**Hand-over after visit: rolling swivel stool**

The customer fits out clinics, barbers' shops and small workrooms. Staff work seated around a patient, a client or a bench, turning and rolling as they go. They want a backless swivel stool on wheels, with a round padded seat and adjustable height. It sells in the middle of the market. We expect 3,000 a year.

**Use**
- Users weigh up to 110 kg. It must not tip when that weight sits 60 mm in from the seat's edge.
- 1,500 N on the middle of the seat, once, must leave nothing bent.
- Seat at least 300 mm across.
- Lowest sitting height 450 mm or less, highest 480 mm or more, with at least 120 mm of travel. Any height between, not steps.
- Height changes a few times a day, without tools and in a few seconds. The user may stand up for it.
- The height control needs no more than 60 N by hand, and stands a 200 N tug.
- Turning must not change the height. The empty seat turns all round with less than 1 N m.
- The seat must not sink more than 5 mm in a day of 50 sittings. Hand cream and hair oil get on everything.

**Size and surroundings**
- Wheels stay within a 600 mm circle in any position, because aisles are narrow.
- Under 8 kg, as staff carry it upstairs.
- Dry rooms, hard floors, wiped with a damp cloth.

**Upkeep**
- They keep stools ten years or more. Their fitter must be able to replace the wheels and whatever holds the height with hand tools.

**Our side**
Between us and our usual suppliers we have casting, woodworking, tube and wire bending, upholstery, plating, moulding, presswork, welding, machining, laser cutting, painting and heat treatment.

## Design

## What the sitter does to the stool

I take a 350 mm seat, so a weight 60 mm inside the edge stands 115 mm off the axis. That gives 1,100 N × 115 mm = 127 N m on the column. With the wheels taken as under their stems, 222 mm from the axis, and all four on the floor, the worst caster carries 1,100/4 + 1,100 × 115/(2 × 222) ≈ 560 N.

## Holding any height on a greasy column

| Option | At the brief's limits | Result |
|---|---|---|
| Screw spindle | 120 mm at 6 mm pitch is 20 turns; the height changes as the sitter turns | out |
| Clamp with a knob | 1,500 N at friction 0.10 needs 7.5 kN of squeeze, about 15 N m on an M10 screw | too much for a hand |
| Gas spring | fits, and lifts the seat too; once its seal leaks the seat sinks, and the sealed unit is scrap | out |
| Tilting ring | the sitter's weight makes the grip | chosen |

The ring is 6 mm thick, with a 37.9 mm bore on a 37.8 mm column. Its heel rests on a hook 40 mm behind the axis, and a spring pushes its tail down until two opposite edges bite. Under a sitter the tail should sink about 1.5 mm (an estimate), which puts the biting edges 7.2 mm apart. The ring holds itself above a friction of 7.2/(2 × 40) = 0.09.

The pinch is (1,100 × 40 + 145 × 90)/7.2 ≈ 8 kN, where 145 N is the spring's force with the tail sunk. The ring's sides then bear about 305 MPa, so it is hardened C45.

The hook carries sitter and spring, 1,245 N. Its 14 × 6.35 mm back bears 1,245 × 17/207 + 14 ≈ 116 MPa, roughly doubled at the R3 throat.

## Letting go with one hand

A lever under the front leg lifts a stirrup riveted to the ring's tail. It is not pinned to the ring: at rest it lies 4.5 mm below the arch, so the sinking tail never reaches it. The spring gives 167 N. The hand, about 108 mm from the pivot, needs 165 × 21.5/108 ≈ 33 N, rising to 37 N. At full pull the ring lies level and the lever's horn meets the hub.

Two acetal bushes, 98 mm between centres, guide the column and run dry. A rubber bumper stops it below and a circlip above.

## Turning without climbing

The swivel is separate from the height. A 24.88 mm spigot under the seat turns in a 50 mm long bronze bush inside the column, and a bronze washer takes the weight. The worst edge pressure in the bush is 6 × 127,000/(25 × 50²) ≈ 12 MPa. A ball race would turn more easily, but the empty seat already needs only about 24 N × 0.15 × 19 mm ≈ 0.1 N m.

## Four legs or five

With the wheels trailing 19 mm inward, the tipping line is 222 × cos 45° − 19 = 138 mm out; five legs would give 161 mm. The load stands at 115 mm, so four are enough, at the price of a smaller margin.

Solid bar legs of equal strength would be about 26 mm thick and weigh 5.4 kg a set, against about 1.5 kg for pressed channels. That would break the 8 kg limit. Tube would be light enough, but the open channel also shelters the hook, the lever's bracket and the wire ends. The channel is 2.28 mm sheet, about 28 × 44 mm at the hub, with its foot rolled shut round the caster socket. Two wires tie the legs, and their half loops leave an eye for the lowered column.

## Materials and processes at 3,000 a year

| Pieces | Material | Process and what it asks |
|---|---|---|
| Legs, forks (12,000 each) | S355 sheet | press tools; one thickness in each piece, open walls |
| Hub | S355 tube | sawn, ends bored before welding; welds between the bush seats |
| Stretchers | S355 rod | wire former; inside bends of about one diameter |
| Hook, lugs, spring seat, seat plate, lever, stirrup | S355 plate and sheet | laser; lever and stirrup also bent |
| Lock ring | C45 | laser, drill, harden, grind; sharp bore edges |
| Column | C45 tube | turn, grind, hard chrome |
| Boss; pivot pin | S235; 11SMnPb30 | turn |
| Sockets, stems, axles | C10C | cold form; ring grooves turned |
| Guide bushes | acetal | turn |
| Wheels | PA6 | mould; even walls, draft |
| Thrust washer; lock spring | phosphor bronze; spring steel | laser; coil |
| Bumper, dust cloth | rubber, fabric | steel-rule die |
| Board, pad | plywood, foam | rout; mould |
| Cover, three panels | leather | sew to corded tape, staple |

Bought: swivel bush, circlip, snap ring, thrust balls, grip rings, E-clips, rivets, screws, wave washers, T-nuts, tape and staples.

## Order of assembly

1. Close the feet round their sockets and weld them in. Weld bracket and hook to the hub. Set the legs over the wires' ends, then weld the legs to the hub and the wires to the legs and to each other. Drill the pivot, ream the sockets, paint.
2. Snap in the guide bushes.
3. Rivet the stirrup to the ring over the lever, hook in the heel, swing the tail up against the spring and fit the pivot pin.
4. Lower the column with its bumper through the open lock and fit the circlip.
5. Rivet the casters together, then push in the balls and casters.
6. Weld the boss to the seat plate. Put washer, swivel bush and snap ring on the spigot, and press the bush into the column.
7. Screw on the upholstered seat.

## Against the brief

| Target | Verdict |
|---|---|
| Height and travel | 404 to 539 mm, 134 mm of travel, stepless, no tools; to be checked with the shield and damper, which may cost 14 mm of travel at most |
| Seat 300 mm | met: 350 mm |
| 600 mm circle | met: about 528 mm with every wheel swung out |
| Under 8 kg | about 6.5 kg estimated, before the changes named here and below add to it; to be weighed |
| No tipping | met: 115 mm against 138 mm |
| Users up to 110 kg | missed at the seat's edge: 560 N on one leg takes the corners of its root to an estimated 340 × 560/375 ≈ 508 MPa, against 355; the stronger root has to be worked out, as said below |
| 1,500 N, nothing bent | to be tested: hook about 310 MPa and leg-root corners an estimated 340, against 355 |
| Control under 60 N | 33 to 37 N; an estimated 52 N just after a sitter, to be tested |
| 200 N tug | to be tested; by sums the lever bears about 160 MPa |
| Swivel under 1 N m, height unchanged | met: about 0.1 N m, and the swivel has no thread |
| Sinking under 5 mm a day | missed on an oily column: an estimated 0.04 to 0.14 mm a sitting, up to 7 mm in 50; dry, about 0.5 mm, so the column needs a shield against cream and oil above the hub and below the ring, to be tested |
| Replaceable with hand tools | met if the shield and damper also come off with hand tools: casters pull out; the lock comes out after a circlip and an E-clip; a worn column is changed together with its swivel and seat plate, on four screws |
| Hard floors | missed: they call for soft treads, which the bare PA6 wheels lack and must get |
| Cream and oil on the bumper | missed: natural rubber swells in oil; it must become nitrile rubber |
| Rolling under load, damp wiping, ten years' use | to be tested |
| Middle price | not costed |

I accept these weak spots, except where a change is named:
- Nothing lifts or brakes the column. A sitter who pulls the lever drops to the bumper. A damper must let 110 kg down gently, yet still let the empty seat be lowered in a few seconds; room for it, and a footing in the base that bears the sitter, have to be found, and both speeds tested.
- The empty seat is best lifted near the column. Lifted at the rim it jams once bush friction passes 98/(2 × 175) = 0.28. Dry acetal on steel can reach that, so this stays open: try it at the rim, and set the bushes further apart if it sticks.
- The ring marks the chrome. Whether the marks spoil the grip or the guide bushes within ten years is open until tested; if they do, the column must be hardened under its chrome.
- On an uneven floor one wheel can lift. A sitter at the edge can then put 1,100 × 337/444 ≈ 835 N on a single caster. In the legs' 2.28 mm sheet its fork would bear an estimated 360 MPa, against 355, so the forks are 3.04 mm sheet, which brings that to 360 × 2.28/3.04 = 270 MPa or less. They are 25.5 mm wide, so that the wheel fits between their cheeks. This case is to be tested.
- The leg roots have little in hand at 1,500 N, which puts 375 N on each leg. A sitter at the edge puts 560 N on one leg, and by the same estimate the corners of its root then pass yield. Each root needs a deeper joint or a gusset, worked out for the 835 N above, which by that estimate means 340 × 835/375 ≈ 757 MPa today. It must more than halve that, clear of the lock and the bush seats, and adds weight. The new roots are load-tested first, at 835 N.

The model that follows still lacks the shield, the damper, the stronger roots, the soft treads and the nitrile bumper. It can't be released until all five are in.

design.py (build123d, millimetres) builds the pieces and their assembly, and ends with product, the parts list, where each made piece names the folder of its shop programs. Its other words: bodies: what moves as one, the first standing still; joins: how the copies of a body hold; joints: a tree, each at 0 in the pose drawn; after: joints that move first; holds_by: the pair that keeps a setting, or hand, or load; flexible: thin and springy; stops: copies that meet at the end of a range; followers: pushed along until they touch; rolls: how it runs on the floor; springs: their two ends; order: each copy with the way it comes from, and how far; show: about six seconds of the product at work; along: threaded on before the wire is fixed; seat: steadied by a rider; carries: the load of its use; yearly: how many are made in a year; spec: the ratings, loads, sizes and flows of such a product; turn: leaves its place by turning.

FILE: design.py
"""Swivel stool: a sliding column with a tilting-ring lock, on a four-legged base with casters."""
from functools import cache
from math import acos, asin, atan2, cos, degrees, hypot, pi, radians, sin, sqrt, tan

from build123d import *


# Hub and bushes
hub_d, hub_z, hub_len = 44.45, 218, 111
hub_wall, bush_d, bush_len, bush_seat, bush_grip = 2.4, 41, 16, 17, 0.04  # the seats end clear of all welds
lead_d, lead_len = 42, 1.5  # lead-in for the barb
flange_d, flange_edge, upper_flange, lower_flange = 44, 0.5, 2, 4
barb_d, barb_at, barb_len, notch_d, notch_at, notch_w = 41.7, 9, 2, 41.8, 8.8, 3.15  # a barb on each bush snaps into a notch in the hub

# Legs
legs, foot_r, foot_z, foot_d = 4, 222, 53, 18.5
leg_t = 2.28
knee_z, knee_r, knee_angle = 103, 73, 57  # on the centre line of the crown
arm_len, root_w, root_blend = 225, 29, 4  # the dressed weld that blends the root into the hub is drawn as part of the leg
root_z, edge_slope, throat_x, throat_r = 258, 31, 206, 70  # the lower edge, from the hub's axis
closed_z, open_z, curl_angle = 84, 98, 88  # the foot is rolled shut below closed_z

# Stretcher
wire_d, wire_z, eye_r, neck_r, wire_angle, wire_arm = 7.938, 97.5, 33.5, 12, 55, 186.8

# Casters
wheel_d, wheel_w, trail = 45, 17, 19
wheel_rim = 3.4  # cored out to an even wall
wheel_web, nave_d, nave_w = 3, 12, 18.6
fork_t, fork_w, fork_len, fork_z, fork_bend, cheek_r = 3.04, 25.5, 23, 50, 3, 7.5
cheek_heel, cheek_toe = 14, 11  # depths at which a cheek's edges turn toward the axle
axle_head, head_h, head_r = 10, 1.8, 1.5
axle_d, axle_play, axle_tail = 6, 0.3, 4.5
stem_d, stem_len, stem_play = 11, 22, 0.25  # the standard 11 x 22 grip-ring stem, greased
collar_d, collar_h = 16, 1.5
stem_tail, stem_head, rivet_play, collar_fillet = 7, 11, 0.1, 0.5
grip_z, grip_wire, grip_d, grip_root, grip_slot, ball_d = 17, 1.1, 11.8, 8.7, 1.4, 10
socket_len, socket_lip, lip_d, recess_d, recess_w, recess_ramp, recess_lift = 38, 1, 17.4, 12, 1.6, 0.9, 0.4
ball_seat, stem_bore_len = 9.97, 23.5  # the ball is pressed in
caster_turns = (146, 208, -32, -45)

# Column and swivel
column_d, column_z, column_len = 38, 199, 273
column_play, column_bore = 0.2, 28.6  # ground from 1 1/2 x 3/16 inch tube
circlip_z, circlip_t, groove_d, groove_w = 3, 1.75, 36, 1.85  # DIN 471 for a 38 shaft
spigot_d, sleeve_d, sleeve_len, sleeve_grip = 25, 30, 50, 0.04  # the swivel bush, ISO 2795
spigot_play, spigot_end, end_play = 0.12, 3.5, 0.4  # the play leaves room for the bush to close as it is pressed into the plated column
keeper_d, keeper_t, keeper_root, keeper_w = 27, 1.2, 24, 1.3  # snap ring SW 25, without lugs
washer_d, washer_t, bumper_d, bumper_bore, bumper_t = 50, 1.9, 50, 36.5, 10
boss_d, boss_len, boss_neck, neck_len, neck_play = 37, 20, 33, 5, 0.4
plate_w, plate_t, plate_r, waist_r, waist_at = 148, 6.35, 14, 54, 104
screw_d, screw_len, screw_hole, screw_pitch, wave_t = 6, 20, 6.6, 120, 0.5

# Height lock: places are (distance from the column's axis, height)
ring_d, ring_t, ring_z = 62, 6, 207
tail_w, ear_r, ear_t, ear_bend = 30, 50, 3.04, 4  # the ear is riveted on, since the hard ring is too thick to bend
ear_h, ear_top, ear_w, ear_step, window_w, foot_end = 24, 29.5, 18, 18.5, 8.4, 33  # heights from the ring's underside
ring_play, heel, heel_w, heel_end, heel_notch, hook_throat, hook_play = 0.1, 40, 28, 52, 45, 50, 0.8  # grips from a friction of 0.09 up
rivet_d, rivet_head, rivet_pitch, rivet_r = 3, 1.8, 19, 38.5
pin_d, pin_play, pin_end = 6, 0.2, 3
clip_d, clip_t, clip_groove, clip_slot, clip_play = 9, 0.7, 4, 0.8, 0.4  # DIN 6799
bar_t, lug_t, lug_gap, eye = 6.35, 3.04, 0.4, 6
hook_back, hook_jaw, hook_r, weld_low, weld_high = 14, 11, 3, 246, 278
pivot, horn_h, horn_r, tang, tang_w, slot_play = (30, 225), 30.5, 3, 3.5, 3, 0.25
spring_d, spring_wire, spring_len, spring_free, spring_coils = 18.5, 2.25, 20, 31, 4
lever_neck, neck_slope, lever_h, grip_drop, grip_r, grip_angle = (54, 213.5), 80, 11, 38, 32, 76
crank_at, crank, crank_r = 28, 18, 10  # the handle is bent aside, out from under the leg, to leave room for the fingers

# Seat: heights from the board's underside
seat_d, seat_h, crown_drop, edge_r, edge_lean, seat_turn = 350, 33.5, 11.5, 12, 5, 24
panel_w, welt_w, welt_h, welt_r = 54, 4.2, 0.9, 2.2  # the thread is left out
tape_w, tape_t, cord_r = 20, 0.5, 2  # the panels butt on a tape, since the form can't fold an allowance back
hide_t, cloth_t, board_t, board_edge, wrap = 1.2, 0.5, 12, 3, 22
vent_d, vent_r, nut_d, staples, staple_r = 10, 110, 7.5, 36, 160

# Sizes that follow
board_r = seat_d / 2 - hide_t
centre_welt, side_welt = (panel_w - welt_w) / 2, (panel_w + welt_w) / 2
socket_d = foot_d - 2 * leg_t
socket_z = foot_z - socket_lip
ball_z = fork_z + collar_h + stem_len + ball_d / 2
socket_depth = ball_z - socket_z + ball_d / 2 / sin(radians(59))  # to the tip of the cone that centres the ball
socket_bore_len, recess_z = socket_depth - ball_seat / 2 / tan(radians(59)), fork_z + grip_z + recess_lift - socket_z
foot_flange = (foot_d - leg_t) / 2 * radians(curl_angle)
neck_angle = degrees(acos((neck_r + wire_d / 2) / (neck_r + eye_r)))
fork_h, axle_hole = fork_z - wheel_d / 2, axle_d - axle_play + rivet_play
rivet_hole = rivet_d + rivet_play  # the standard hole for a DIN 660 rivet, which swells to fill it
ground_d = column_d - column_play
ring_bore = ground_d + ring_play
tilt = degrees(acos(ground_d / hypot(ring_bore, ring_t)) - atan2(ring_t, ring_bore))  # both edges of the bore bite
ring_place = Pos(0, 0, ring_z - heel * tan(radians(tilt)) + ring_t / 2) * Rot(tilt, 0, 0) * Pos(0, 0, -ring_t / 2)
ear_out, ear_root = ear_r + ear_t / 2, ring_t + ear_t + ear_bend
lever_swing = round(degrees(atan2(ring_z + ear_h - pivot[1], ear_out - pivot[0])), 1)
horn = Vector(pivot) + Vector(hub_d / 2 + horn_r - pivot[0], horn_h).rotate(Axis.Z, -lever_swing)
neck_place = Pos(lever_neck) * Rot(0, 0, 90 - neck_slope) * Pos(lever_h / 2, -crank_at)
spring_z = round((ring_place * Pos(0, -ear_r, ear_top)).position.Z, 1)
spring_top = spring_z + spring_len
lugs_w = bar_t + 2 * (lug_gap + lug_t)
lug_places = [Pos(side * (lugs_w - lug_t) / 2, 0, 0) for side in (1, -1)]
keeper_z = -(washer_t + sleeve_len + end_play + keeper_t)  # from the boss's shoulder
spigot_len = spigot_end - keeper_z
boss_z = column_z + column_len + washer_t
seat_z = boss_z + boss_len + plate_t + cloth_t
bumper_z = column_z + column_len - bumper_t
lowest = hub_z + hub_len + upper_flange - bumper_z
highest = ring_z - (column_z + circlip_z + circlip_t)
screw_places = list(GridLocations(screw_pitch, screw_pitch, 2, 2))
rivet_places = [Pos(side * rivet_pitch / 2, -rivet_r, ring_t + ear_t) for side in (1, -1)]
UP = (Align.CENTER, Align.CENTER, Align.MIN)
DOWN = (Align.CENTER, Align.CENTER, Align.MAX)


def rounded(*corners):
    """A flat outline through corners (x, y) or (x, y, radius)."""
    with BuildSketch(mode=Mode.PRIVATE) as outline:
        Polygon(*[c[:2] for c in corners], align=None)
        for x, y, radius in (c for c in corners if len(c) == 3):
            fillet(outline.vertices().sort_by_distance((x, y, 0))[0], radius)
    return outline.face() if outline.face().normal_at().Z > 0 else -outline.face()


def channel(width, height, t, bend):
    """The section of a U that is bent from sheet, open upward."""
    half = width / 2
    return rounded((-half, height), (-half, 0, bend + t), (half, 0, bend + t), (half, height), (half - t, height), (half - t, t, bend), (t - half, t, bend), (t - half, height))


def make_hub():
    with BuildPart() as hub:
        Cylinder(hub_d / 2, hub_len, align=UP)
        Hole(hub_d / 2 - hub_wall)
        with Locations(Pos(), Pos(0, 0, hub_len) * Rot(180, 0, 0)):
            Cylinder(bush_d / 2, bush_seat, align=UP, mode=Mode.SUBTRACT)
            Cone(lead_d / 2, bush_d / 2, lead_len, align=UP, mode=Mode.SUBTRACT)
            with Locations((0, 0, notch_at)):
                Cylinder(notch_d / 2, notch_w, align=UP, mode=Mode.SUBTRACT)
    return hub.part


def make_bush(flange):
    with BuildPart() as bush:
        Cylinder(flange_d / 2, flange, align=UP)
        Cylinder((bush_d + bush_grip) / 2, bush_len, align=DOWN)
        ends = bush.edges().filter_by(GeomType.CIRCLE).sort_by(Axis.Z)
        chamfer([ends[0], ends[-1]], flange_edge)
        with Locations((0, 0, -barb_at)):
            Cone((bush_d + bush_grip) / 2, barb_d / 2, barb_len, align=DOWN)
        Hole(column_d / 2)
    return bush.part


def make_upper_bush():
    return make_bush(upper_flange)


def make_lower_bush():
    return make_bush(lower_flange)


def leg_body(inset, depth=45, start=foot_z):
    """The leg as a solid with a half-round crown: upright foot, knee and tapered arm."""
    def section(width):
        with BuildSketch() as sketch:
            Circle(width / 2 - inset)
            Rectangle(depth, width - 2 * inset, align=(Align.MAX, Align.CENTER))
        return sketch.face()

    knee = Axis((foot_r - knee_r, 0, knee_z), (0, -1, 0))
    arm = Plane(Pos(knee.position) * Rot(0, -knee_angle, 0) * Pos(knee_r, 0, 0))
    small, large = section(foot_d), section(root_w)
    with BuildPart() as body:
        extrude(Pos(foot_r, 0, start) * small, knee_z - start)
        revolve(Pos(foot_r, 0, knee_z) * small, knee, knee_angle)
        loft([arm * small, arm.offset(arm_len) * large], ruled=True)
    return body.part


def flange_section(z, curl):
    """One flange of the foot at height z, curled inward by an angle."""
    with BuildLine() as section:
        sides = []
        for side in (leg_t / 2, -leg_t / 2):
            start = (0, (foot_d - leg_t) / 2 + side)
            sides.append(JernArc(start, (-1, 0), foot_flange / radians(curl) + side, curl) if curl else PolarLine(start, foot_flange, 180))
        for end in (0, 1):
            Line(sides[0] @ end, sides[1] @ end)
    return Pos(foot_r, 0, z) * Face(section.wire())


def make_leg(curl=curl_angle):
    """A pressed channel, open below, whose flanges are rolled shut round the socket at the foot."""
    edge, top, throat_z = foot_r - foot_flange, hub_z + hub_len, root_z - throat_x * tan(radians(edge_slope))
    below = rounded((-hub_d, 0), (foot_r, 0), (foot_r, open_z), (edge, open_z), (throat_x, throat_z, throat_r), (0, root_z), (0, top), (-hub_d, top))
    with BuildPart() as leg:
        add(leg_body(0))
        if curl:
            Cylinder(hub_d / 2, top, align=UP)
            fillet([e for e in new_edges(leg_body(0), Solid.make_cylinder(hub_d / 2, top), combined=leg.part) if e.center().Z > root_z], root_blend)
        add(leg_body(leg_t, 50), mode=Mode.SUBTRACT)
        extrude(Plane.XZ * below, root_w, both=True, mode=Mode.SUBTRACT)
        Cylinder(hub_d / 2, top, align=UP, mode=Mode.SUBTRACT)
        flange = loft([flange_section(closed_z + (open_z - closed_z) * k / 3, curl * (1 - k / 3)) for k in range(4)])
        mirror(flange, Plane.XZ)
        flange = loft([flange_section(z, curl) for z in (foot_z, closed_z)])
        mirror(flange, Plane.XZ)
    return leg.part


def make_socket():
    """The stem turns in its bore, against a ball that is pressed into the narrower end. The recess has a ramp that lets the grip ring out."""
    bore, low = stem_d / 2, recess_z - recess_w / 2
    with BuildPart() as socket:
        Cylinder(socket_d / 2, socket_len, align=UP)
        chamfer(socket.edges().sort_by(Axis.Z)[-1], 0.5)
        Cylinder(lip_d / 2, socket_lip, align=UP)
        with BuildSketch(Plane.XZ):
            add(rounded((0, 0), (bore + 0.6, 0), (bore, 1), (bore, stem_bore_len), (ball_seat / 2, stem_bore_len + 0.3), (ball_seat / 2, socket_bore_len), (0, socket_depth)))
            add(rounded((bore, low - recess_ramp), (recess_d / 2, low), (recess_d / 2, low + recess_w), (bore, low + recess_w)))
        revolve(mode=Mode.SUBTRACT)
    return socket.part


def make_stretcher():
    """One wire from leg to leg. Its two necks touch those of the other wire, and the half loops make an eye for the column."""
    with BuildPart() as wire:
        with BuildLine() as path:
            half_eye = JernArc((0, eye_r), (1, 0), eye_r, -neck_angle)
            turn = JernArc(half_eye @ 1, half_eye % 1, neck_r, neck_angle + wire_angle)
            arm = PolarLine(turn @ 1, wire_arm, wire_angle)
            mirror(about=Plane.YZ)
        with BuildSketch(Plane(arm @ 1, z_dir=arm % 1)):
            Circle(wire_d / 2)
        sweep(path=path.wire())
        chamfer([end.edge() for end in wire.faces().filter_by(GeomType.PLANE)], 1)
    return wire.part


def cheek_outline():
    """A fork's cheek, from the stem's axis on the top face."""
    half = fork_len / 2
    with BuildSketch(mode=Mode.PRIVATE) as cheek:
        with Locations((trail, -fork_h)):
            Circle(cheek_r)
        tangents = []
        for corner, side in ((Vector(-half, -cheek_heel), -1), (Vector(half, -cheek_toe), 1)):
            ray = Vector(trail, -fork_h) - corner
            turn = side * degrees(asin(cheek_r / ray.length))
            tangents.append(tuple(corner + ray.rotate(Axis.Z, turn) * cos(radians(turn)))[:2])
        add(rounded((half, 0), (-half, 0), (-half, -cheek_heel, 12), *tangents, (half, -cheek_toe, 10)))
    return cheek.face()


def make_fork():
    with BuildPart() as fork:
        extrude(Rot(180, 0, 0) * (Plane.YZ * channel(fork_w, fork_z, fork_t, fork_bend)), wheel_d, both=True)
        extrude(Plane.XZ * cheek_outline(), fork_w, both=True, mode=Mode.INTERSECT)
        Hole(stem_tail / 2)
        for side, d in ((1, axle_hole), (-1, axle_tail)):
            with Locations(Pos(trail, 0, -fork_h) * Rot(90 * side, 0, 0)):
                Cylinder(d / 2, fork_w, align=UP, mode=Mode.SUBTRACT)
    return fork.part


def make_stem(riveted=True):
    tail = stem_tail - rivet_play
    with BuildPart() as stem:
        Cylinder((stem_d - stem_play) / 2, collar_h + stem_len, align=UP)
        chamfer(stem.edges().sort_by(Axis.Z)[-1], 0.8)
        with BuildSketch(Plane.XZ):
            with Locations((grip_root / 2, grip_z)):
                Rectangle(stem_d, grip_slot, align=(Align.MIN, Align.CENTER))
        revolve(mode=Mode.SUBTRACT)
        Cylinder(collar_d / 2, collar_h, align=UP)
        fillet(stem.edges().filter_by_position(Axis.Z, collar_h, collar_h + 0.1).sort_by(SortBy.LENGTH)[0], collar_fillet)
        add(rivet_end(tail, stem_head, riveted))
    return stem.part


def rivet_end(d, head, riveted):
    """A tail that goes down through the fork's sheet: as set, or straight with the same volume."""
    with BuildPart(mode=Mode.PRIVATE) as end:
        Cylinder(d / 2, fork_t, align=DOWN)
        with Locations((0, 0, -fork_t)):
            Cylinder(head / 2, head_h, align=DOWN)
        fillet(end.edges().sort_by(Axis.Z)[0], head_r)
    return end.part if riveted else Solid.make_cylinder(d / 2, end.part.volume / (pi * d * d / 4), Plane.YX)


def make_axle(riveted=True):
    shank = fork_w - fork_t
    with BuildPart() as axle:
        with Locations((0, 0, shank)):
            Cylinder(axle_head / 2, head_h, align=UP)
        fillet(axle.edges().sort_by(Axis.Z)[-1], head_r)
        Cylinder((axle_d - axle_play) / 2, shank, align=UP)
        add(rivet_end(axle_tail - rivet_play, axle_head - 2, riveted))
    return axle.part


def make_wheel():
    r, rim, draft = wheel_d / 2, wheel_d / 2 - wheel_rim, 0.25
    with BuildPart() as wheel:
        with BuildSketch(Plane.XZ):
            add(rounded((axle_d / 2, 0), (r, 0), (r - draft, wheel_w / 2, 1.5), (rim + draft, wheel_w / 2, 0.8), (rim, wheel_web / 2, 1),
                        (nave_d / 2 + draft, wheel_web / 2, 1), (nave_d / 2, nave_w / 2, 0.5), (axle_d / 2 + 0.1, nave_w / 2)))
        revolve()
        mirror(about=Plane.XY)
    return wheel.part


def make_grip_ring():
    with BuildPart() as ring:
        Torus((grip_d - grip_wire) / 2, grip_wire / 2, major_angle=330)
    return ring.part


def make_ball():
    with BuildPart() as ball:
        Sphere(ball_d / 2)
    return ball.part


def make_column():
    with BuildPart() as column:
        Cylinder(ground_d / 2, column_len, align=UP)
        chamfer(column.edges().filter_by(GeomType.CIRCLE), 0.5)
        Hole(column_bore / 2)
        with Locations((0, 0, column_len)):
            Cylinder(sleeve_d / 2, sleeve_len + 1, align=DOWN, mode=Mode.SUBTRACT)
            Cone(sleeve_d / 2, sleeve_d / 2 + 0.3, 1, align=DOWN, mode=Mode.SUBTRACT)
        with BuildSketch(Plane.XZ):
            with Locations((groove_d / 2, circlip_z + circlip_t)):
                Rectangle(column_d, groove_w, align=(Align.MIN, Align.MAX))
        revolve(mode=Mode.SUBTRACT)
    return column.part


def make_circlip(root=groove_d, back=4.2, lug=5.8, hole=2.5):
    with BuildPart() as clip:
        with BuildSketch():
            with Locations((-back / 4, 0)):
                Circle(root / 2 + 3 * back / 4)
            with PolarLocations((root + lug) / 2, 2, -degrees(2 * lug / root), degrees(4 * lug / root), endpoint=True):
                Circle(lug / 2 + 0.1)
                Circle(hole / 2, mode=Mode.SUBTRACT)
            Circle(root / 2, mode=Mode.SUBTRACT)
            Rectangle(root, 1.1 * lug, align=(Align.MIN, Align.CENTER), mode=Mode.SUBTRACT)
        extrude(amount=circlip_t)
    return clip.part


def make_keeper():
    with BuildPart() as ring:
        add(make_washer(keeper_d, keeper_root, keeper_t))
        Box(keeper_d, 3, keeper_d, align=(Align.MIN, Align.CENTER, Align.CENTER), mode=Mode.SUBTRACT)
    return ring.part


def make_washer(outer, inner, thickness):
    with BuildPart() as washer:
        Cylinder(outer / 2, thickness, align=UP)
        Hole(inner / 2)
    return washer.part


def make_thrust_washer():
    return make_washer(washer_d, spigot_d + 1, washer_t)


def make_bumper():
    return make_washer(bumper_d, bumper_bore, bumper_t)


def make_swivel_bush():
    return make_washer(sleeve_d + sleeve_grip, spigot_d, sleeve_len)


def make_boss():
    """Welded into the seat plate. Its shoulder stands on the thrust washer, and its spigot turns in the bush inside the column."""
    with BuildPart() as boss:
        Cylinder(boss_d / 2, boss_len, align=UP)
        Cylinder((boss_neck - neck_play) / 2, boss_len + neck_len, align=UP)
        Cylinder((spigot_d - spigot_play) / 2, spigot_len, align=DOWN)
        ends = boss.edges().filter_by(GeomType.CIRCLE).sort_by(Axis.Z)
        chamfer([ends[0], ends[-1]], 1)
        with Locations((0, 0, keeper_z)):
            add(make_washer(keeper_d, keeper_root, keeper_w), mode=Mode.SUBTRACT)
    return boss.part


def make_seat_plate():
    with BuildPart() as plate:
        with BuildSketch():
            RectangleRounded(plate_w, plate_w, plate_r)
            with PolarLocations(waist_at, 4):
                Circle(waist_r, mode=Mode.SUBTRACT)
            fillet([v for v in vertices() if min(abs(v.X), abs(v.Y)) < screw_pitch / 2 - 1], 10)
        extrude(amount=plate_t)
        Hole(boss_neck / 2)
        with Locations(screw_places):
            Hole(screw_hole / 2)
    return plate.part


def make_board():
    with BuildPart() as board:
        Cylinder(board_r, board_t, align=UP)
        fillet(board.edges().sort_by(Axis.Z)[0], board_edge)
        with Locations(screw_places):
            Hole(nut_d / 2)
        with PolarLocations(vent_r, 4):
            Hole(vent_d / 2)
    return board.part


def make_dust_cloth():
    with BuildPart() as cloth:
        Cylinder(board_r - board_edge, cloth_t, align=DOWN)
        with Locations(screw_places):
            Hole(nut_d / 2)
    return cloth.part


@cache
def seat_body(grow=0):
    """What the cover is drawn over: cloth, board and pad, grown by a thickness."""
    rim = (board_r - edge_lean, seat_h - crown_drop)
    with BuildPart(mode=Mode.PRIVATE) as body:
        with BuildSketch(Plane.YZ):
            with BuildLine():
                Polyline((0, -cloth_t), (board_r, -cloth_t), (board_r, board_t), rim)
                TangentArc((0, seat_h), rim, tangent=(1, 0))
                mirror(about=Plane.YZ)
            make_face()
            for z, radius in ((-cloth_t, board_edge), (rim[1], edge_r)):
                fillet([v for v in vertices() if abs(v.Y - z) < 0.01 and abs(v.X) > 1], radius)
            if grow:
                offset(amount=grow)
            split(bisect_by=Plane.YZ)
        revolve()
    return body.part


def make_pad():
    with BuildPart() as pad:
        add(seat_body())
        split(bisect_by=Plane.XY.offset(board_t))
    return pad.part


def welt_path(x):
    """The line of a welt's centre, just under the seat's surface at x from its middle."""
    sunk = welt_r - welt_h
    side, rim_y = (sqrt(r * r - x * x) - sunk for r in (board_r, board_r - edge_lean))
    rim = (rim_y, seat_h - crown_drop - sunk)
    with BuildLine() as path:
        Polyline((side - welt_h - 0.2, board_edge), (side, board_t), rim)
        mirror(about=Plane.YZ)
        ThreePointArc(rim, (0, seat_h - crown_drop * (x / rim_y) ** 2 - sunk), (-rim_y, rim[1]))
        fillet([v for v in path.vertices() if v.Y > board_edge + 1], edge_r - sunk)
    return Plane.YZ.offset(x) * path.wire()


def under_cover(welt, grow=0):
    """The padded seat with a ridge under a welt, where a cord of the seam tape lies."""
    path = welt_path(welt)
    with BuildPart() as body:
        add(seat_body(grow))
        with BuildSketch(Plane(path @ 0, z_dir=path % 0)):
            Circle(welt_r + grow)
        sweep(path=path)
    return body.part


def make_panel(x0, x1, welt):
    """The cover between x0 and x1, with a welt between its seam and the topstitch."""
    with BuildPart() as panel:
        add(under_cover(welt, hide_t))
        add(under_cover(welt), mode=Mode.SUBTRACT)
        Cylinder(board_r - wrap, board_t, align=DOWN, mode=Mode.SUBTRACT)
        with Locations(((x0 + x1) / 2, 0, 0)):
            Box(x1 - x0, 2 * seat_d, seat_d, mode=Mode.INTERSECT)
    return panel.part


def make_centre_panel():
    with BuildPart() as panel:
        add(make_panel(0, panel_w / 2, centre_welt))
        mirror(about=Plane.YZ)
    return panel.part


def make_side_panel():
    return make_panel(panel_w / 2, seat_d, side_welt)

def make_seam_tape():
    """Lies under a seam, sunk into the pad. Both panels are topstitched to it, and its two cords fill their welts."""
    with BuildPart() as tape:
        for welt in (centre_welt, side_welt):
            path = welt_path(welt)
            with BuildSketch(Plane(path @ 0, z_dir=path % 0)):
                Circle(cord_r)
            sweep(path=path)
        add(seat_body())
        add(seat_body(-tape_t), mode=Mode.SUBTRACT)
        with Locations((panel_w / 2, 0, board_t)):
            Box(tape_w, 2 * seat_d, seat_d, align=UP, mode=Mode.INTERSECT)
    return tape.part


def make_staple():
    with BuildPart() as staple:
        Box(0.7, 11.4, 8, align=UP)
        with Locations((0, 0, 0.5)):
            Box(0.7, 10.4, 8, align=UP, mode=Mode.SUBTRACT)
    return staple.part


def make_t_nut():
    with BuildPart() as nut:
        Cylinder(19 / 2, 1.2, align=UP)
        Cylinder(nut_d / 2, 9, align=DOWN)
        Hole(screw_d / 2)
    return nut.part

def make_seat_screw(head_d=10, head=6, key=5):
    with BuildPart() as screw:
        Cylinder(head_d / 2, head, align=UP)
        Cylinder(screw_d / 2, screw_len, align=DOWN)
        ends = screw.edges().filter_by(GeomType.CIRCLE).sort_by(Axis.Z)
        chamfer([ends[0], ends[-1]], 0.5)
        with BuildSketch(Plane.XY.offset(head)):
            RegularPolygon(key / 2, 6, major_radius=False)
        extrude(amount=-3.3, mode=Mode.SUBTRACT)
    return screw.part


def make_wave_washer():
    return make_washer(12, 6.4, wave_t)


def make_lock_ring():
    """Flat and hard: a notched heel behind the column, and a tail in front that the stirrup is riveted to."""
    notch = bar_t / 2 + hook_play
    with BuildPart() as ring:
        with BuildSketch():
            with BuildLine():
                rim = CenterArc((0, 0), ring_d / 2, -35, 75)
                front = IntersectingLine(rim @ 0, -(rim % 0), Edge.make_line((tail_w / 2, 0), (tail_w / 2, -ring_d)))
                back = IntersectingLine(rim @ 1, rim % 1, Edge.make_line((heel_w / 2, 0), (heel_w / 2, ring_d)))
                Polyline(back @ 1, (heel_w / 2, heel_end), (notch, heel_end), (notch, heel_notch), (0, heel_notch), (0, -ear_r), (tail_w / 2, -ear_r), front @ 1)
            make_face()
            for corner, radius in ((back @ 1, 15), ((heel_w / 2, heel_end), 6), ((notch, heel_end), 1), ((notch, heel_notch), 1), ((tail_w / 2, -ear_r), 1), (front @ 1, 15)):
                fillet(vertices().sort_by_distance(Vector(corner))[0], radius)
            mirror(about=Plane.YZ)
        extrude(amount=ring_t)
        Hole(ring_bore / 2)
        with Locations(rivet_places):
            Hole(rivet_hole / 2)
    return ring.part


def stirrup_outline(bottom):
    """An arch over the lever, with shoulders and a tang for the spring."""
    pilot = spring_d / 2 - spring_wire - 0.4
    half = [(window_w / 2, ear_h, 0.5), (window_w / 2, bottom), (tail_w / 2, bottom), (tail_w / 2, ear_step, 1), (ear_w / 2, ear_step, 1.5), (ear_w / 2, ear_top), (pilot, ear_top), (pilot - 1, ear_top + tang, 1)]
    return rounded(*half, *((-x, *rest) for x, *rest in reversed(half)))


def make_stirrup():
    """The ring's ear, with two feet on its tail. The spring presses it down; the lever passes through with play, and only lifts it."""
    top, foot = ear_top + tang, ring_t + ear_t
    section = rounded((-foot_end, ring_t), (-ear_out, ring_t, ear_bend + ear_t), (-ear_out, top), (ear_t - ear_out, top), (ear_t - ear_out, foot, ear_bend), (-foot_end, foot))
    with BuildPart() as stirrup:
        extrude(Plane.YZ * section, tail_w, both=True)
        extrude(Plane.XZ * stirrup_outline(0), ring_d, mode=Mode.INTERSECT)
        with Locations(rivet_places):
            Hole(rivet_hole / 2)
    return stirrup.part


def make_rivet():
    grip = ring_t + ear_t
    with BuildPart() as rivet:
        with BuildSketch(Plane.XZ):
            with BuildLine():
                Polyline((0.88 * rivet_d, 0), (rivet_d / 2, 0), (rivet_d / 2, -grip), (0.88 * rivet_d, -grip))
                TangentArc((0, rivet_head), (0.88 * rivet_d, 0), tangent=(1, 0))
                TangentArc((0, -grip - rivet_head), (0.88 * rivet_d, -grip), tangent=(1, 0))
                Line((0, rivet_head), (0, -grip - rivet_head))
            make_face()
        revolve()
    return rivet.part


def make_heel_hook():
    """Hangs behind the hub, inside the back leg. The ring's heel lies on its jaw, which carries the sitter."""
    wall, back, roof, jaw = hub_d / 2, hook_throat + hook_back, ring_z + ring_t + hook_play, ring_z - hook_jaw
    with BuildPart() as hook:
        with BuildSketch():
            add(rounded((wall, weld_low), (heel - 3, hub_z + 8, 6), (heel - 3, roof, 1), (hook_throat, roof, hook_r), (hook_throat, ring_z, hook_r), (heel, ring_z),
                        (heel, jaw, 2), (back, jaw, 6), (back, weld_low + 4, 10), (wall, weld_high)))
        extrude(amount=bar_t / 2, both=True)
    return hook.part


def make_lever_lug():
    """One of a pair inside the front leg: the lever's pivot below, and above a tang that passes through the spring seat."""
    px, pz = pivot
    wall, shoulder, out = sqrt(hub_d**2 - (lugs_w - 2 * lug_t) ** 2) / 2, spring_top + lug_t, ear_r + tang_w + 1
    with BuildPart() as lug:
        with BuildSketch():
            add(rounded((wall, weld_low), (px - eye, weld_low - 4, 2), (px - eye, pz - eye, 4), (px + eye, pz - eye, 4), (px + eye, shoulder, 2), (out, shoulder), (out, shoulder + 3, 1), (wall, weld_high)))
            with Locations((ear_r, shoulder)):
                RectangleRounded(tang_w, lug_t + tang, 1, align=(Align.CENTER, Align.MAX))
                Rectangle(tang_w, lug_t)
            with Locations(pivot):
                Circle(pin_d / 2, mode=Mode.SUBTRACT)
        extrude(amount=lug_t / 2, both=True)
    return lug.part


def make_spring_seat():
    """Spaces the two lugs. Its straight edge is the stop on which the lever's horn rests."""
    r, stop = spring_d / 2, ear_r - horn.X - horn_r
    with BuildPart() as seat:
        with BuildSketch():
            Circle(r)
            add(rounded((r, 0), (r, stop, 2), (-r, stop, 2), (-r, 0)))
            with Locations(lug_places):
                Rectangle(lug_t + slot_play, tang_w + slot_play, mode=Mode.SUBTRACT)
        extrude(amount=lug_t)
    return seat.part


def make_handle():
    """The lever below its bend, from the origin toward -y."""
    with BuildPart() as handle:
        with BuildSketch():
            with BuildLine():
                drop = Line((0, 0), (0, -grip_drop))
                JernArc(drop @ 1, drop % 1, grip_r, grip_angle)
                offset(amount=lever_h / 2)
            make_face()
            split(bisect_by=Plane.XZ)
        extrude(amount=bar_t / 2, both=True)
    return handle.part


def make_lever(flat=0):
    """Pulled toward the leg, it lifts the stirrup until the ring lies level and its horn meets the hub. flat: the bend's length in the blank."""
    (px, pz), hinge = pivot, Axis((0, 0, bar_t / 2 + crank_r), (-1, 0, 0))
    inner, outer = (tuple((neck_place * Pos(side * lever_h / 2, 0)).position)[:2] for side in (-1, 1))
    knee = outer[0] - (pz - outer[1]) / tan(radians(neck_slope))
    section, handle = Plane.XZ * Face.make_rect(lever_h, bar_t), make_handle()
    with BuildPart() as lever:
        with BuildSketch():
            add(rounded(inner, (*lever_neck, 3), (px + eye, lever_neck[1], 6), (px - 3, pz - 3), (horn.X - horn_r + 1, horn.Y), (horn.X + horn_r - 0.1, horn.Y),
                        (px + eye + 3, pz, 4), (knee, pz, 11), outer))
            with Locations(horn):
                Circle(horn_r)
            with Locations(pivot):
                Circle(eye)
                Circle(pin_d / 2, mode=Mode.SUBTRACT)
        extrude(amount=bar_t / 2, both=True)
        with Locations(neck_place):
            add(Solid.extrude(section, (0, -flat, 0)) if flat else Solid.revolve(section, crank, hinge))
            add(Pos(0, -flat) * handle if flat else handle.rotate(hinge, crank))
    return lever.part


def make_pivot_pin():
    with BuildPart() as pin:
        Cylinder((pin_d - pin_play) / 2, lugs_w + 2 * pin_end)
        chamfer(pin.edges().filter_by(GeomType.CIRCLE), 0.4)
        with BuildSketch(Plane.XZ):
            with GridLocations(0, lugs_w + 2 * clip_play + clip_slot, 1, 2), Locations((clip_groove / 2, 0)):
                Rectangle(pin_d, clip_slot, align=(Align.MIN, Align.CENTER))
        revolve(mode=Mode.SUBTRACT)
    return pin.part


def make_e_clip():
    with BuildPart() as clip:
        add(make_washer(clip_d, clip_groove, clip_t))
        Box(clip_d, 0.85 * clip_groove, clip_d, align=(Align.MIN, Align.CENTER, Align.CENTER), mode=Mode.SUBTRACT)
    return clip.part


def make_lock_spring():
    return make_washer(spring_d, spring_d - 2 * spring_wire, spring_len)


# Places
quarters = [Rot(0, 0, 360 / legs * k) for k in range(legs)]
forks = [Pos((quarter * Pos(foot_r, 0, fork_z)).position) * Rot(0, 0, turn) for quarter, turn in zip(quarters, caster_turns)]
wheels = [fork * Pos(trail, 0, -fork_h) * Rot(90, 0, 0) for fork in forks]
front = Plane((0, 0, 0), x_dir=(0, -1, 0), z_dir=(-1, 0, 0)).location
seat = Pos(0, 0, seat_z) * Rot(0, 0, seat_turn)
fixings = [seat * place for place in screw_places]

if __name__ == "__main__":
    leg, socket, stretcher, lug, side_panel = make_leg(), make_socket(), make_stretcher(), make_lever_lug(), make_side_panel()
    fork, stem, axle, wheel, grip_ring, ball = make_fork(), make_stem(), make_axle(), make_wheel(), make_grip_ring(), make_ball()
    staple, t_nut, seat_screw, wave_washer = make_staple(), make_t_nut(), make_seat_screw(), make_wave_washer()
    e_clip, rivet, seam_tape = make_e_clip(), make_rivet(), make_seam_tape()
    assembly = Compound(children=[
        Pos(0, 0, hub_z) * make_hub(),  # Hub-1
        *[quarter * leg for quarter in quarters],  # Leg
        *[quarter * Pos(foot_r, 0, socket_z) * socket for quarter in quarters],  # Socket
        *[Pos(0, 0, wire_z) * Rot(0, 0, turn) * stretcher for turn in (135, -45)],  # Stretcher
        Rot(0, 0, 180) * front * make_heel_hook(),  # Heel hook-1
        *[place * front * lug for place in lug_places],  # Lever lug
        Pos(0, -ear_r, spring_top) * make_spring_seat(),  # Spring seat-1
        Pos(0, 0, hub_z + hub_len) * make_upper_bush(),  # Upper bush-1
        Pos(0, 0, hub_z) * Rot(180, 0, 0) * make_lower_bush(),  # Lower bush-1
        ring_place * make_lock_ring(),  # Lock ring-1
        ring_place * make_stirrup(),  # Stirrup-1
        *[ring_place * place * rivet for place in rivet_places],  # Rivet
        front * make_lever(),  # Lever-1
        Pos(0, -ear_r, spring_z) * make_lock_spring(),  # Lock spring-1
        front * Pos(*pivot) * make_pivot_pin(),  # Pivot pin-1
        *[front * Pos(*pivot) * Rot(0, flip, 90) * Pos(0, 0, lugs_w / 2 + clip_play) * e_clip for flip in (0, 180)],  # E-clip
        Pos(0, 0, column_z) * make_column(),  # Column-1
        Pos(0, 0, column_z + circlip_z) * Rot(0, 0, 90) * make_circlip(),  # Circlip-1
        Pos(0, 0, column_z + column_len - sleeve_len) * make_swivel_bush(),  # Swivel bush-1
        Pos(0, 0, boss_z + keeper_z) * make_keeper(),  # Keeper-1
        Pos(0, 0, bumper_z) * make_bumper(),  # Bumper-1
        Pos(0, 0, boss_z - washer_t) * make_thrust_washer(),  # Thrust washer-1
        Pos(0, 0, boss_z) * make_boss(),  # Boss-1
        seat * Pos(0, 0, -cloth_t - plate_t) * make_seat_plate(),  # Seat plate-1
        *[place * Pos(0, 0, -cloth_t - plate_t - wave_t) * wave_washer for place in fixings],  # Wave washer
        *[place * Pos(0, 0, -cloth_t - plate_t - wave_t) * Rot(180, 0, 0) * seat_screw for place in fixings],  # Seat screw
        *[place * Pos(0, 0, board_t) * t_nut for place in fixings],  # T-nut
        seat * make_board(),  # Board-1
        seat * make_dust_cloth(),  # Dust cloth-1
        seat * make_pad(),  # Pad-1
        seat * make_centre_panel(),  # Centre panel-1
        *[seat * Rot(0, 0, turn) * side_panel for turn in (0, 180)],  # Side panel
        *[seat * Rot(0, 0, turn) * seam_tape for turn in (0, 180)],  # Seam tape
        *[seat * place * Pos(0, 0, -cloth_t - hide_t - 0.5) * staple for place in PolarLocations(staple_r, staples, 180 / staples)],  # Staple
        *[place * fork for place in forks],  # Fork
        *[place * stem for place in forks],  # Stem
        *[place * Pos(0, 0, fork_t - fork_w / 2) * axle for place in wheels],  # Axle
        *[place * wheel for place in wheels],  # Wheel
        *[place * Pos(0, 0, grip_z) * grip_ring for place in forks],  # Grip ring
        *[quarter * Pos(foot_r, 0, ball_z) * ball for quarter in quarters],  # Ball
    ])


def made(name, material, finish, **more):
    return {name: {"folder": name.lower().replace(" ", "_"), "material": material, "finish": finish, **more}}


def copies(name, count):
    return [f"{name}-{k + 1}" for k in range(count)]


def put(names, way=None, travel=0):
    return {"put": [names] if isinstance(names, str) else names, **({"from": list(way), "travel": travel} if way else {})}


def caster_steps(k):
    """Rivets a caster together, and pushes it into its socket."""
    across = wheels[k - 1].z_axis.direction
    return [
        {"group": f"caster {k}", "steps": [put(f"Fork-{k}"), put(f"Stem-{k}", ABOVE, 15), put(f"Wheel-{k}", BELOW, 45), put(f"Axle-{k}", across, 40), put(f"Grip ring-{k}", ABOVE, 12)]},
        put(f"Ball-{k}", BELOW, 35), put(f"@caster {k}", BELOW, 30)]


ABOVE, BELOW, FRONT, LEFT = (0, 0, 1), (0, 0, -1), (0, -1, 0), (-1, 0, 0)
PAINT, DARK, LEATHER = "#969c8f paint", "blackened steel", "#222124 leather"
four = range(1, legs + 1)
panels = ["Centre panel-1", *copies("Side panel", 2)]

product = {
    "name": "Swivel stool",
    "yearly": 3000,
    "pieces": {
        **made("Hub", "structural steel S355", PAINT),
        **made("Leg", "structural steel S355", PAINT, set=True),
        **made("Socket", "cold-heading steel C10C", PAINT),
        **made("Stretcher", "structural steel S355", PAINT),
        **made("Heel hook", "structural steel S355", PAINT),
        **made("Lever lug", "structural steel S355", PAINT),
        **made("Spring seat", "structural steel S355", PAINT),
        **made("Upper bush", "acetal (POM)", "#3a3a3c plastic"),
        **made("Lower bush", "acetal (POM)", "#3a3a3c plastic"),
        **made("Lock ring", "steel C45", DARK),
        **made("Stirrup", "structural steel S355", DARK),
        **made("Lever", "structural steel S355", DARK),
        **made("Lock spring", "spring steel", DARK),
        **made("Pivot pin", "free-cutting steel 11SMnPb30", DARK),
        **made("Column", "steel C45", "chrome"),
        **made("Bumper", "rubber NR", "black rubber"),
        **made("Thrust washer", "phosphor bronze", "bronze"),
        **made("Boss", "mild steel S235", PAINT),
        **made("Seat plate", "structural steel S355", PAINT),
        **made("Board", "plywood", "plywood"),
        **made("Dust cloth", "fabric", "black fabric"),
        **made("Pad", "foam", "#d9c98f foam"),
        **made("Centre panel", "leather", LEATHER),
        **made("Side panel", "leather", LEATHER),
        **made("Fork", "structural steel S355", "zinc steel"),
        **made("Stem", "cold-heading steel C10C", DARK, set=True),
        **made("Axle", "cold-heading steel C10C", "zinc steel", set=True),
        **made("Wheel", "PA6", "#f1e8d5 plastic"),
        "E-clip": {"bought": "DIN6799 4"},
        "Rivet": {"bought": "RIVET 3x9"},
        "Seat screw": {"bought": "ISO4762 M6x20"},  # set with threadlocker, which is no join here
        "Wave washer": {"bought": "DIN137 M6"},
        "Ball": {"bought": "BALL 10"},
        "Swivel bush": {"bought": "oiled sintered bronze bush ISO 2795 25 x 30 x 50", "material": "sintered bronze", "finish": "bronze"},
        "Keeper": {"bought": "circlip SW 25, 1.2 thick, without lugs", "material": "spring steel", "finish": DARK, "flexible": True},
        "Circlip": {"bought": "circlip DIN 471 38 x 1.75", "material": "spring steel", "finish": DARK, "flexible": True},
        "Grip ring": {"bought": "grip ring (round wire clip) for an 11 mm caster stem", "material": "spring steel", "finish": DARK, "flexible": True},
        "Seam tape": {"bought": "twin-corded upholstery tape, 20 wide", "material": "fabric", "finish": "black fabric"},
        "Staple": {"bought": "upholstery staple 11.4 x 8", "material": "steel", "finish": "zinc steel"},
        "T-nut": {"bought": "pronged T-nut M6 x 9", "material": "steel", "finish": "zinc steel", "threads": [{"male": False, "d": 6, "pitch": 1, "from": [0, 0, 1.2], "to": [0, 0, -9]}]},
    },
    "bodies": {
        "base": ["Hub-1"],
        "ring": ["Lock ring-1", "Stirrup-1", *copies("Rivet", 2)],
        "lever": ["Lever-1"],
        "column": ["Column-1", "Circlip-1", "Swivel bush-1", "Bumper-1", "Thrust washer-1"],  # the washer is captive but free to turn
        "seat": ["Boss-1", "Keeper-1", "Seat plate-1", "Board-1", "Dust cloth-1", "Pad-1", *panels, *copies("Seam tape", 2),
                 *copies("Seat screw", 4), *copies("Wave washer", 4), *copies("T-nut", 4), *copies("Staple", staples)],
        **{f"caster {k}": [f"Fork-{k}", f"Stem-{k}", f"Axle-{k}", f"Grip ring-{k}"] for k in four},
        **{f"wheel {k}": [f"Wheel-{k}"] for k in four},
    },
    "joins": [
        # MIG fillets of 4 at the legs' roots, run round the flanges' edges and dressed
        *[[name, "Hub-1", "weld"] for name in ["Heel hook-1", *copies("Lever lug", 2), *copies("Leg", legs)]],
        *[[f"Stretcher-{wire}", f"Leg-{k}", "weld"] for wire, k in ((1, 3), (1, 4), (2, 1), (2, 2))],
        ["Stretcher-1", "Stretcher-2", "weld"], ["Boss-1", "Seat plate-1", "weld"],
        *[[name, "Spring seat-1", "weld"] for name in copies("Lever lug", 2)],
        *[[f"Leg-{k}", f"Socket-{k}", "weld"] for k in four],  # a bead across the socket's solid top, where the foot opens
        *[[f"Ball-{k}", f"Socket-{k}", "press"] for k in four],
        *[[f"{name}-{k}", f"Fork-{k}", "stake"] for name in ("Stem", "Axle") for k in four],
        *[[f"Grip ring-{k}", f"Stem-{k}", "snap"] for k in four],
        ["Upper bush-1", "Hub-1", "snap"], ["Lower bush-1", "Hub-1", "snap"],
        ["Bumper-1", "Column-1", "press"],  # stretched on
        ["Circlip-1", "Column-1", "snap"], ["Keeper-1", "Boss-1", "snap"], ["Swivel bush-1", "Column-1", "press"],
        *[[name, "Pivot pin-1", "snap"] for name in copies("E-clip", 2)],
        *[[name, "Board-1", "press"] for name in copies("T-nut", 4)],  # they hold by four prongs, which are left out
        ["Pad-1", "Board-1", "glue"], *[[name, f"Seam tape-{k}", "sew"] for k in (1, 2) for name in (panels[0], panels[k])],
    ],
    "joints": [
        # at rest the lever lies 4.5 under the stirrup's arch: room for the ring's flex under a sitter (1.5) and for wear
        {"name": "release", "type": "hinge", "on": "base", "moves": "lever", "at": [0, -pivot[0], pivot[1]], "axis": [-1, 0, 0], "range": [0, lever_swing], "holds_by": "hand"},
        # the heel rocks on the edge of the hook's jaw, with no pin
        {"name": "tilt", "type": "hinge", "on": "base", "moves": "ring", "at": [0, heel, ring_z], "axis": [-1, 0, 0], "range": [0, tilt]},
        # set with the seat empty, as nothing lifts or brakes the column; it can also turn while the lock is open
        {"name": "height", "type": "slide", "on": "base", "moves": "column", "at": [0, 0, hub_z], "axis": [0, 0, 1], "range": [lowest, highest],
         "after": {"release": lever_swing, "tilt": tilt}, "holds_by": ["Lock ring-1", "Column-1"]},
        {"name": "swivel", "type": "hinge", "on": "column", "moves": "seat", "at": [0, 0, boss_z], "axis": [0, 0, 1]},
        *[{"name": f"swing {k}", "type": "hinge", "on": "base", "moves": f"caster {k}", "at": forks[k - 1].position, "axis": [0, 0, 1]} for k in four],
        *[{"name": f"wheel {k}", "type": "hinge", "on": f"caster {k}", "moves": f"wheel {k}", "at": wheels[k - 1].position, "axis": wheels[k - 1].z_axis.direction} for k in four],
    ],
    "followers": [{"joint": "tilt", "between": ["Stirrup-1", "Lever-1"], "toward": -1}],
    "stops": [
        {"joint": "height", "at": lowest, "between": ["Bumper-1", "Upper bush-1"]},
        {"joint": "height", "at": highest, "between": ["Circlip-1", "Lock ring-1"]},
        {"joint": "release", "at": 0, "between": ["Lever-1", "Spring seat-1"]},
        {"joint": "release", "at": lever_swing, "between": ["Lever-1", "Hub-1"]},
    ],
    "springs": [{"copy": "Lock spring-1", "from": ["ring", [0, -ear_r, spring_z]], "to": ["base", [0, -ear_r, spring_top]]}],
    "order": [
        {"group": "bracket", "steps": [put("Spring seat-1"), put(copies("Lever lug", 2), ABOVE, 50)]},
        put("Hub-1"), put("Heel hook-1", (0, 1, 0), 30), put("@bracket", FRONT, 30),
        *[{"group": f"leg {k}", "steps": [put(f"Socket-{k}"), put(f"Leg-{k}", quarters[k - 1].x_axis.direction, 30)]} for k in four],
        put("@leg 4", FRONT, 70), put("Stretcher-1", (0, 1, 0), 30), put("Stretcher-2", (1, 1, 0), 30),
        *[put(f"@leg {k}", quarters[k - 1].x_axis.direction, 60) for k in (2, 1, 3)],
        put("Upper bush-1", ABOVE, 30), put("Lower bush-1", BELOW, 30),  # once the base is painted
        {"group": "lock", "steps": [put("Lock ring-1"), put("Lever-1", ABOVE, 130), put("Stirrup-1", ABOVE, 30), put(copies("Rivet", 2), BELOW, 25), put("Lock spring-1", ABOVE, 25)]},
        # the heel goes into its hook, and the tail is swung up against the spring until the pivot pin goes through
        {"put": ["@lock"], "turn": {"at": [0, heel, horn.Y], "axis": [1, 0, 0], "angle": 3}, "path": [[0, -9, 0], [0, 0, -32], [-45, 0, 0], [-120, -120, 0]]},
        put("Pivot pin-1", LEFT, 30), put(copies("E-clip", 2), BELOW, 6),
        {"group": "column", "steps": [put("Column-1"), put("Bumper-1", ABOVE, 55)]},
        put("@column", ABOVE, 140),  # the lever is held up meanwhile
        put("Circlip-1", BELOW, 15),
        *[step for k in four for step in caster_steps(k)],
        {"group": "mount", "steps": [put("Seat plate-1"), put("Boss-1", BELOW, 20), put("Thrust washer-1", BELOW, 65), put("Swivel bush-1", BELOW, 65), put("Keeper-1", BELOW, 10)]},
        {"group": "cover", "steps": [put(panels[0]), put(copies("Seam tape", 2), BELOW, 40), put(panels[1], seat.x_axis.direction, 20), put(panels[2], -seat.x_axis.direction, 20)]},
        {"group": "seat", "steps": [put("Board-1"), put(copies("T-nut", 4), ABOVE, 15), put("Pad-1", ABOVE, 20), put("Dust cloth-1", BELOW, 10), put("@cover", ABOVE, 45),
                                    put(copies("Staple", staples), BELOW, 12)]},
        put("@mount", ABOVE, 65),  # its washer presses the bush into the column, whose foot stands on an anvil
        put("@seat", ABOVE, 25), put(copies("Wave washer", 4), BELOW, 10), put(copies("Seat screw", 4), BELOW, 25),
    ],

    "show": [
        {"move": {"release": lever_swing}, "seconds": 0.5},
        {"move": {"height": lowest}, "seconds": 1.3},
        {"move": {"height": lowest / 3}, "seconds": 1},
        {"move": {"release": 0}, "seconds": 0.4},
        {"move": {"swivel": 360}, "seconds": 1.6},
        {"move": {f"swing {k}": (360 - caster_turns[k - 1]) % 360 - 180 for k in four}, "seconds": 0.6},
        {"move": {"roll": 200}, "seconds": 1.2},
    ],
    "rolls": {"along": [1, 0, 0], "wheels": [[f"wheel {k}", f"Wheel-{k}"] for k in four]},
    "carries": [{"on": panels, "newtons": 1100}],
    "spec": {"size": [None, None, seat_z + seat_h + hide_t], "work": [{"drive": "release", "by": "hand", "out": "tilt", "travel": tilt}],
             "loads": [{"joint": "release", "newtons": 200}]},
}
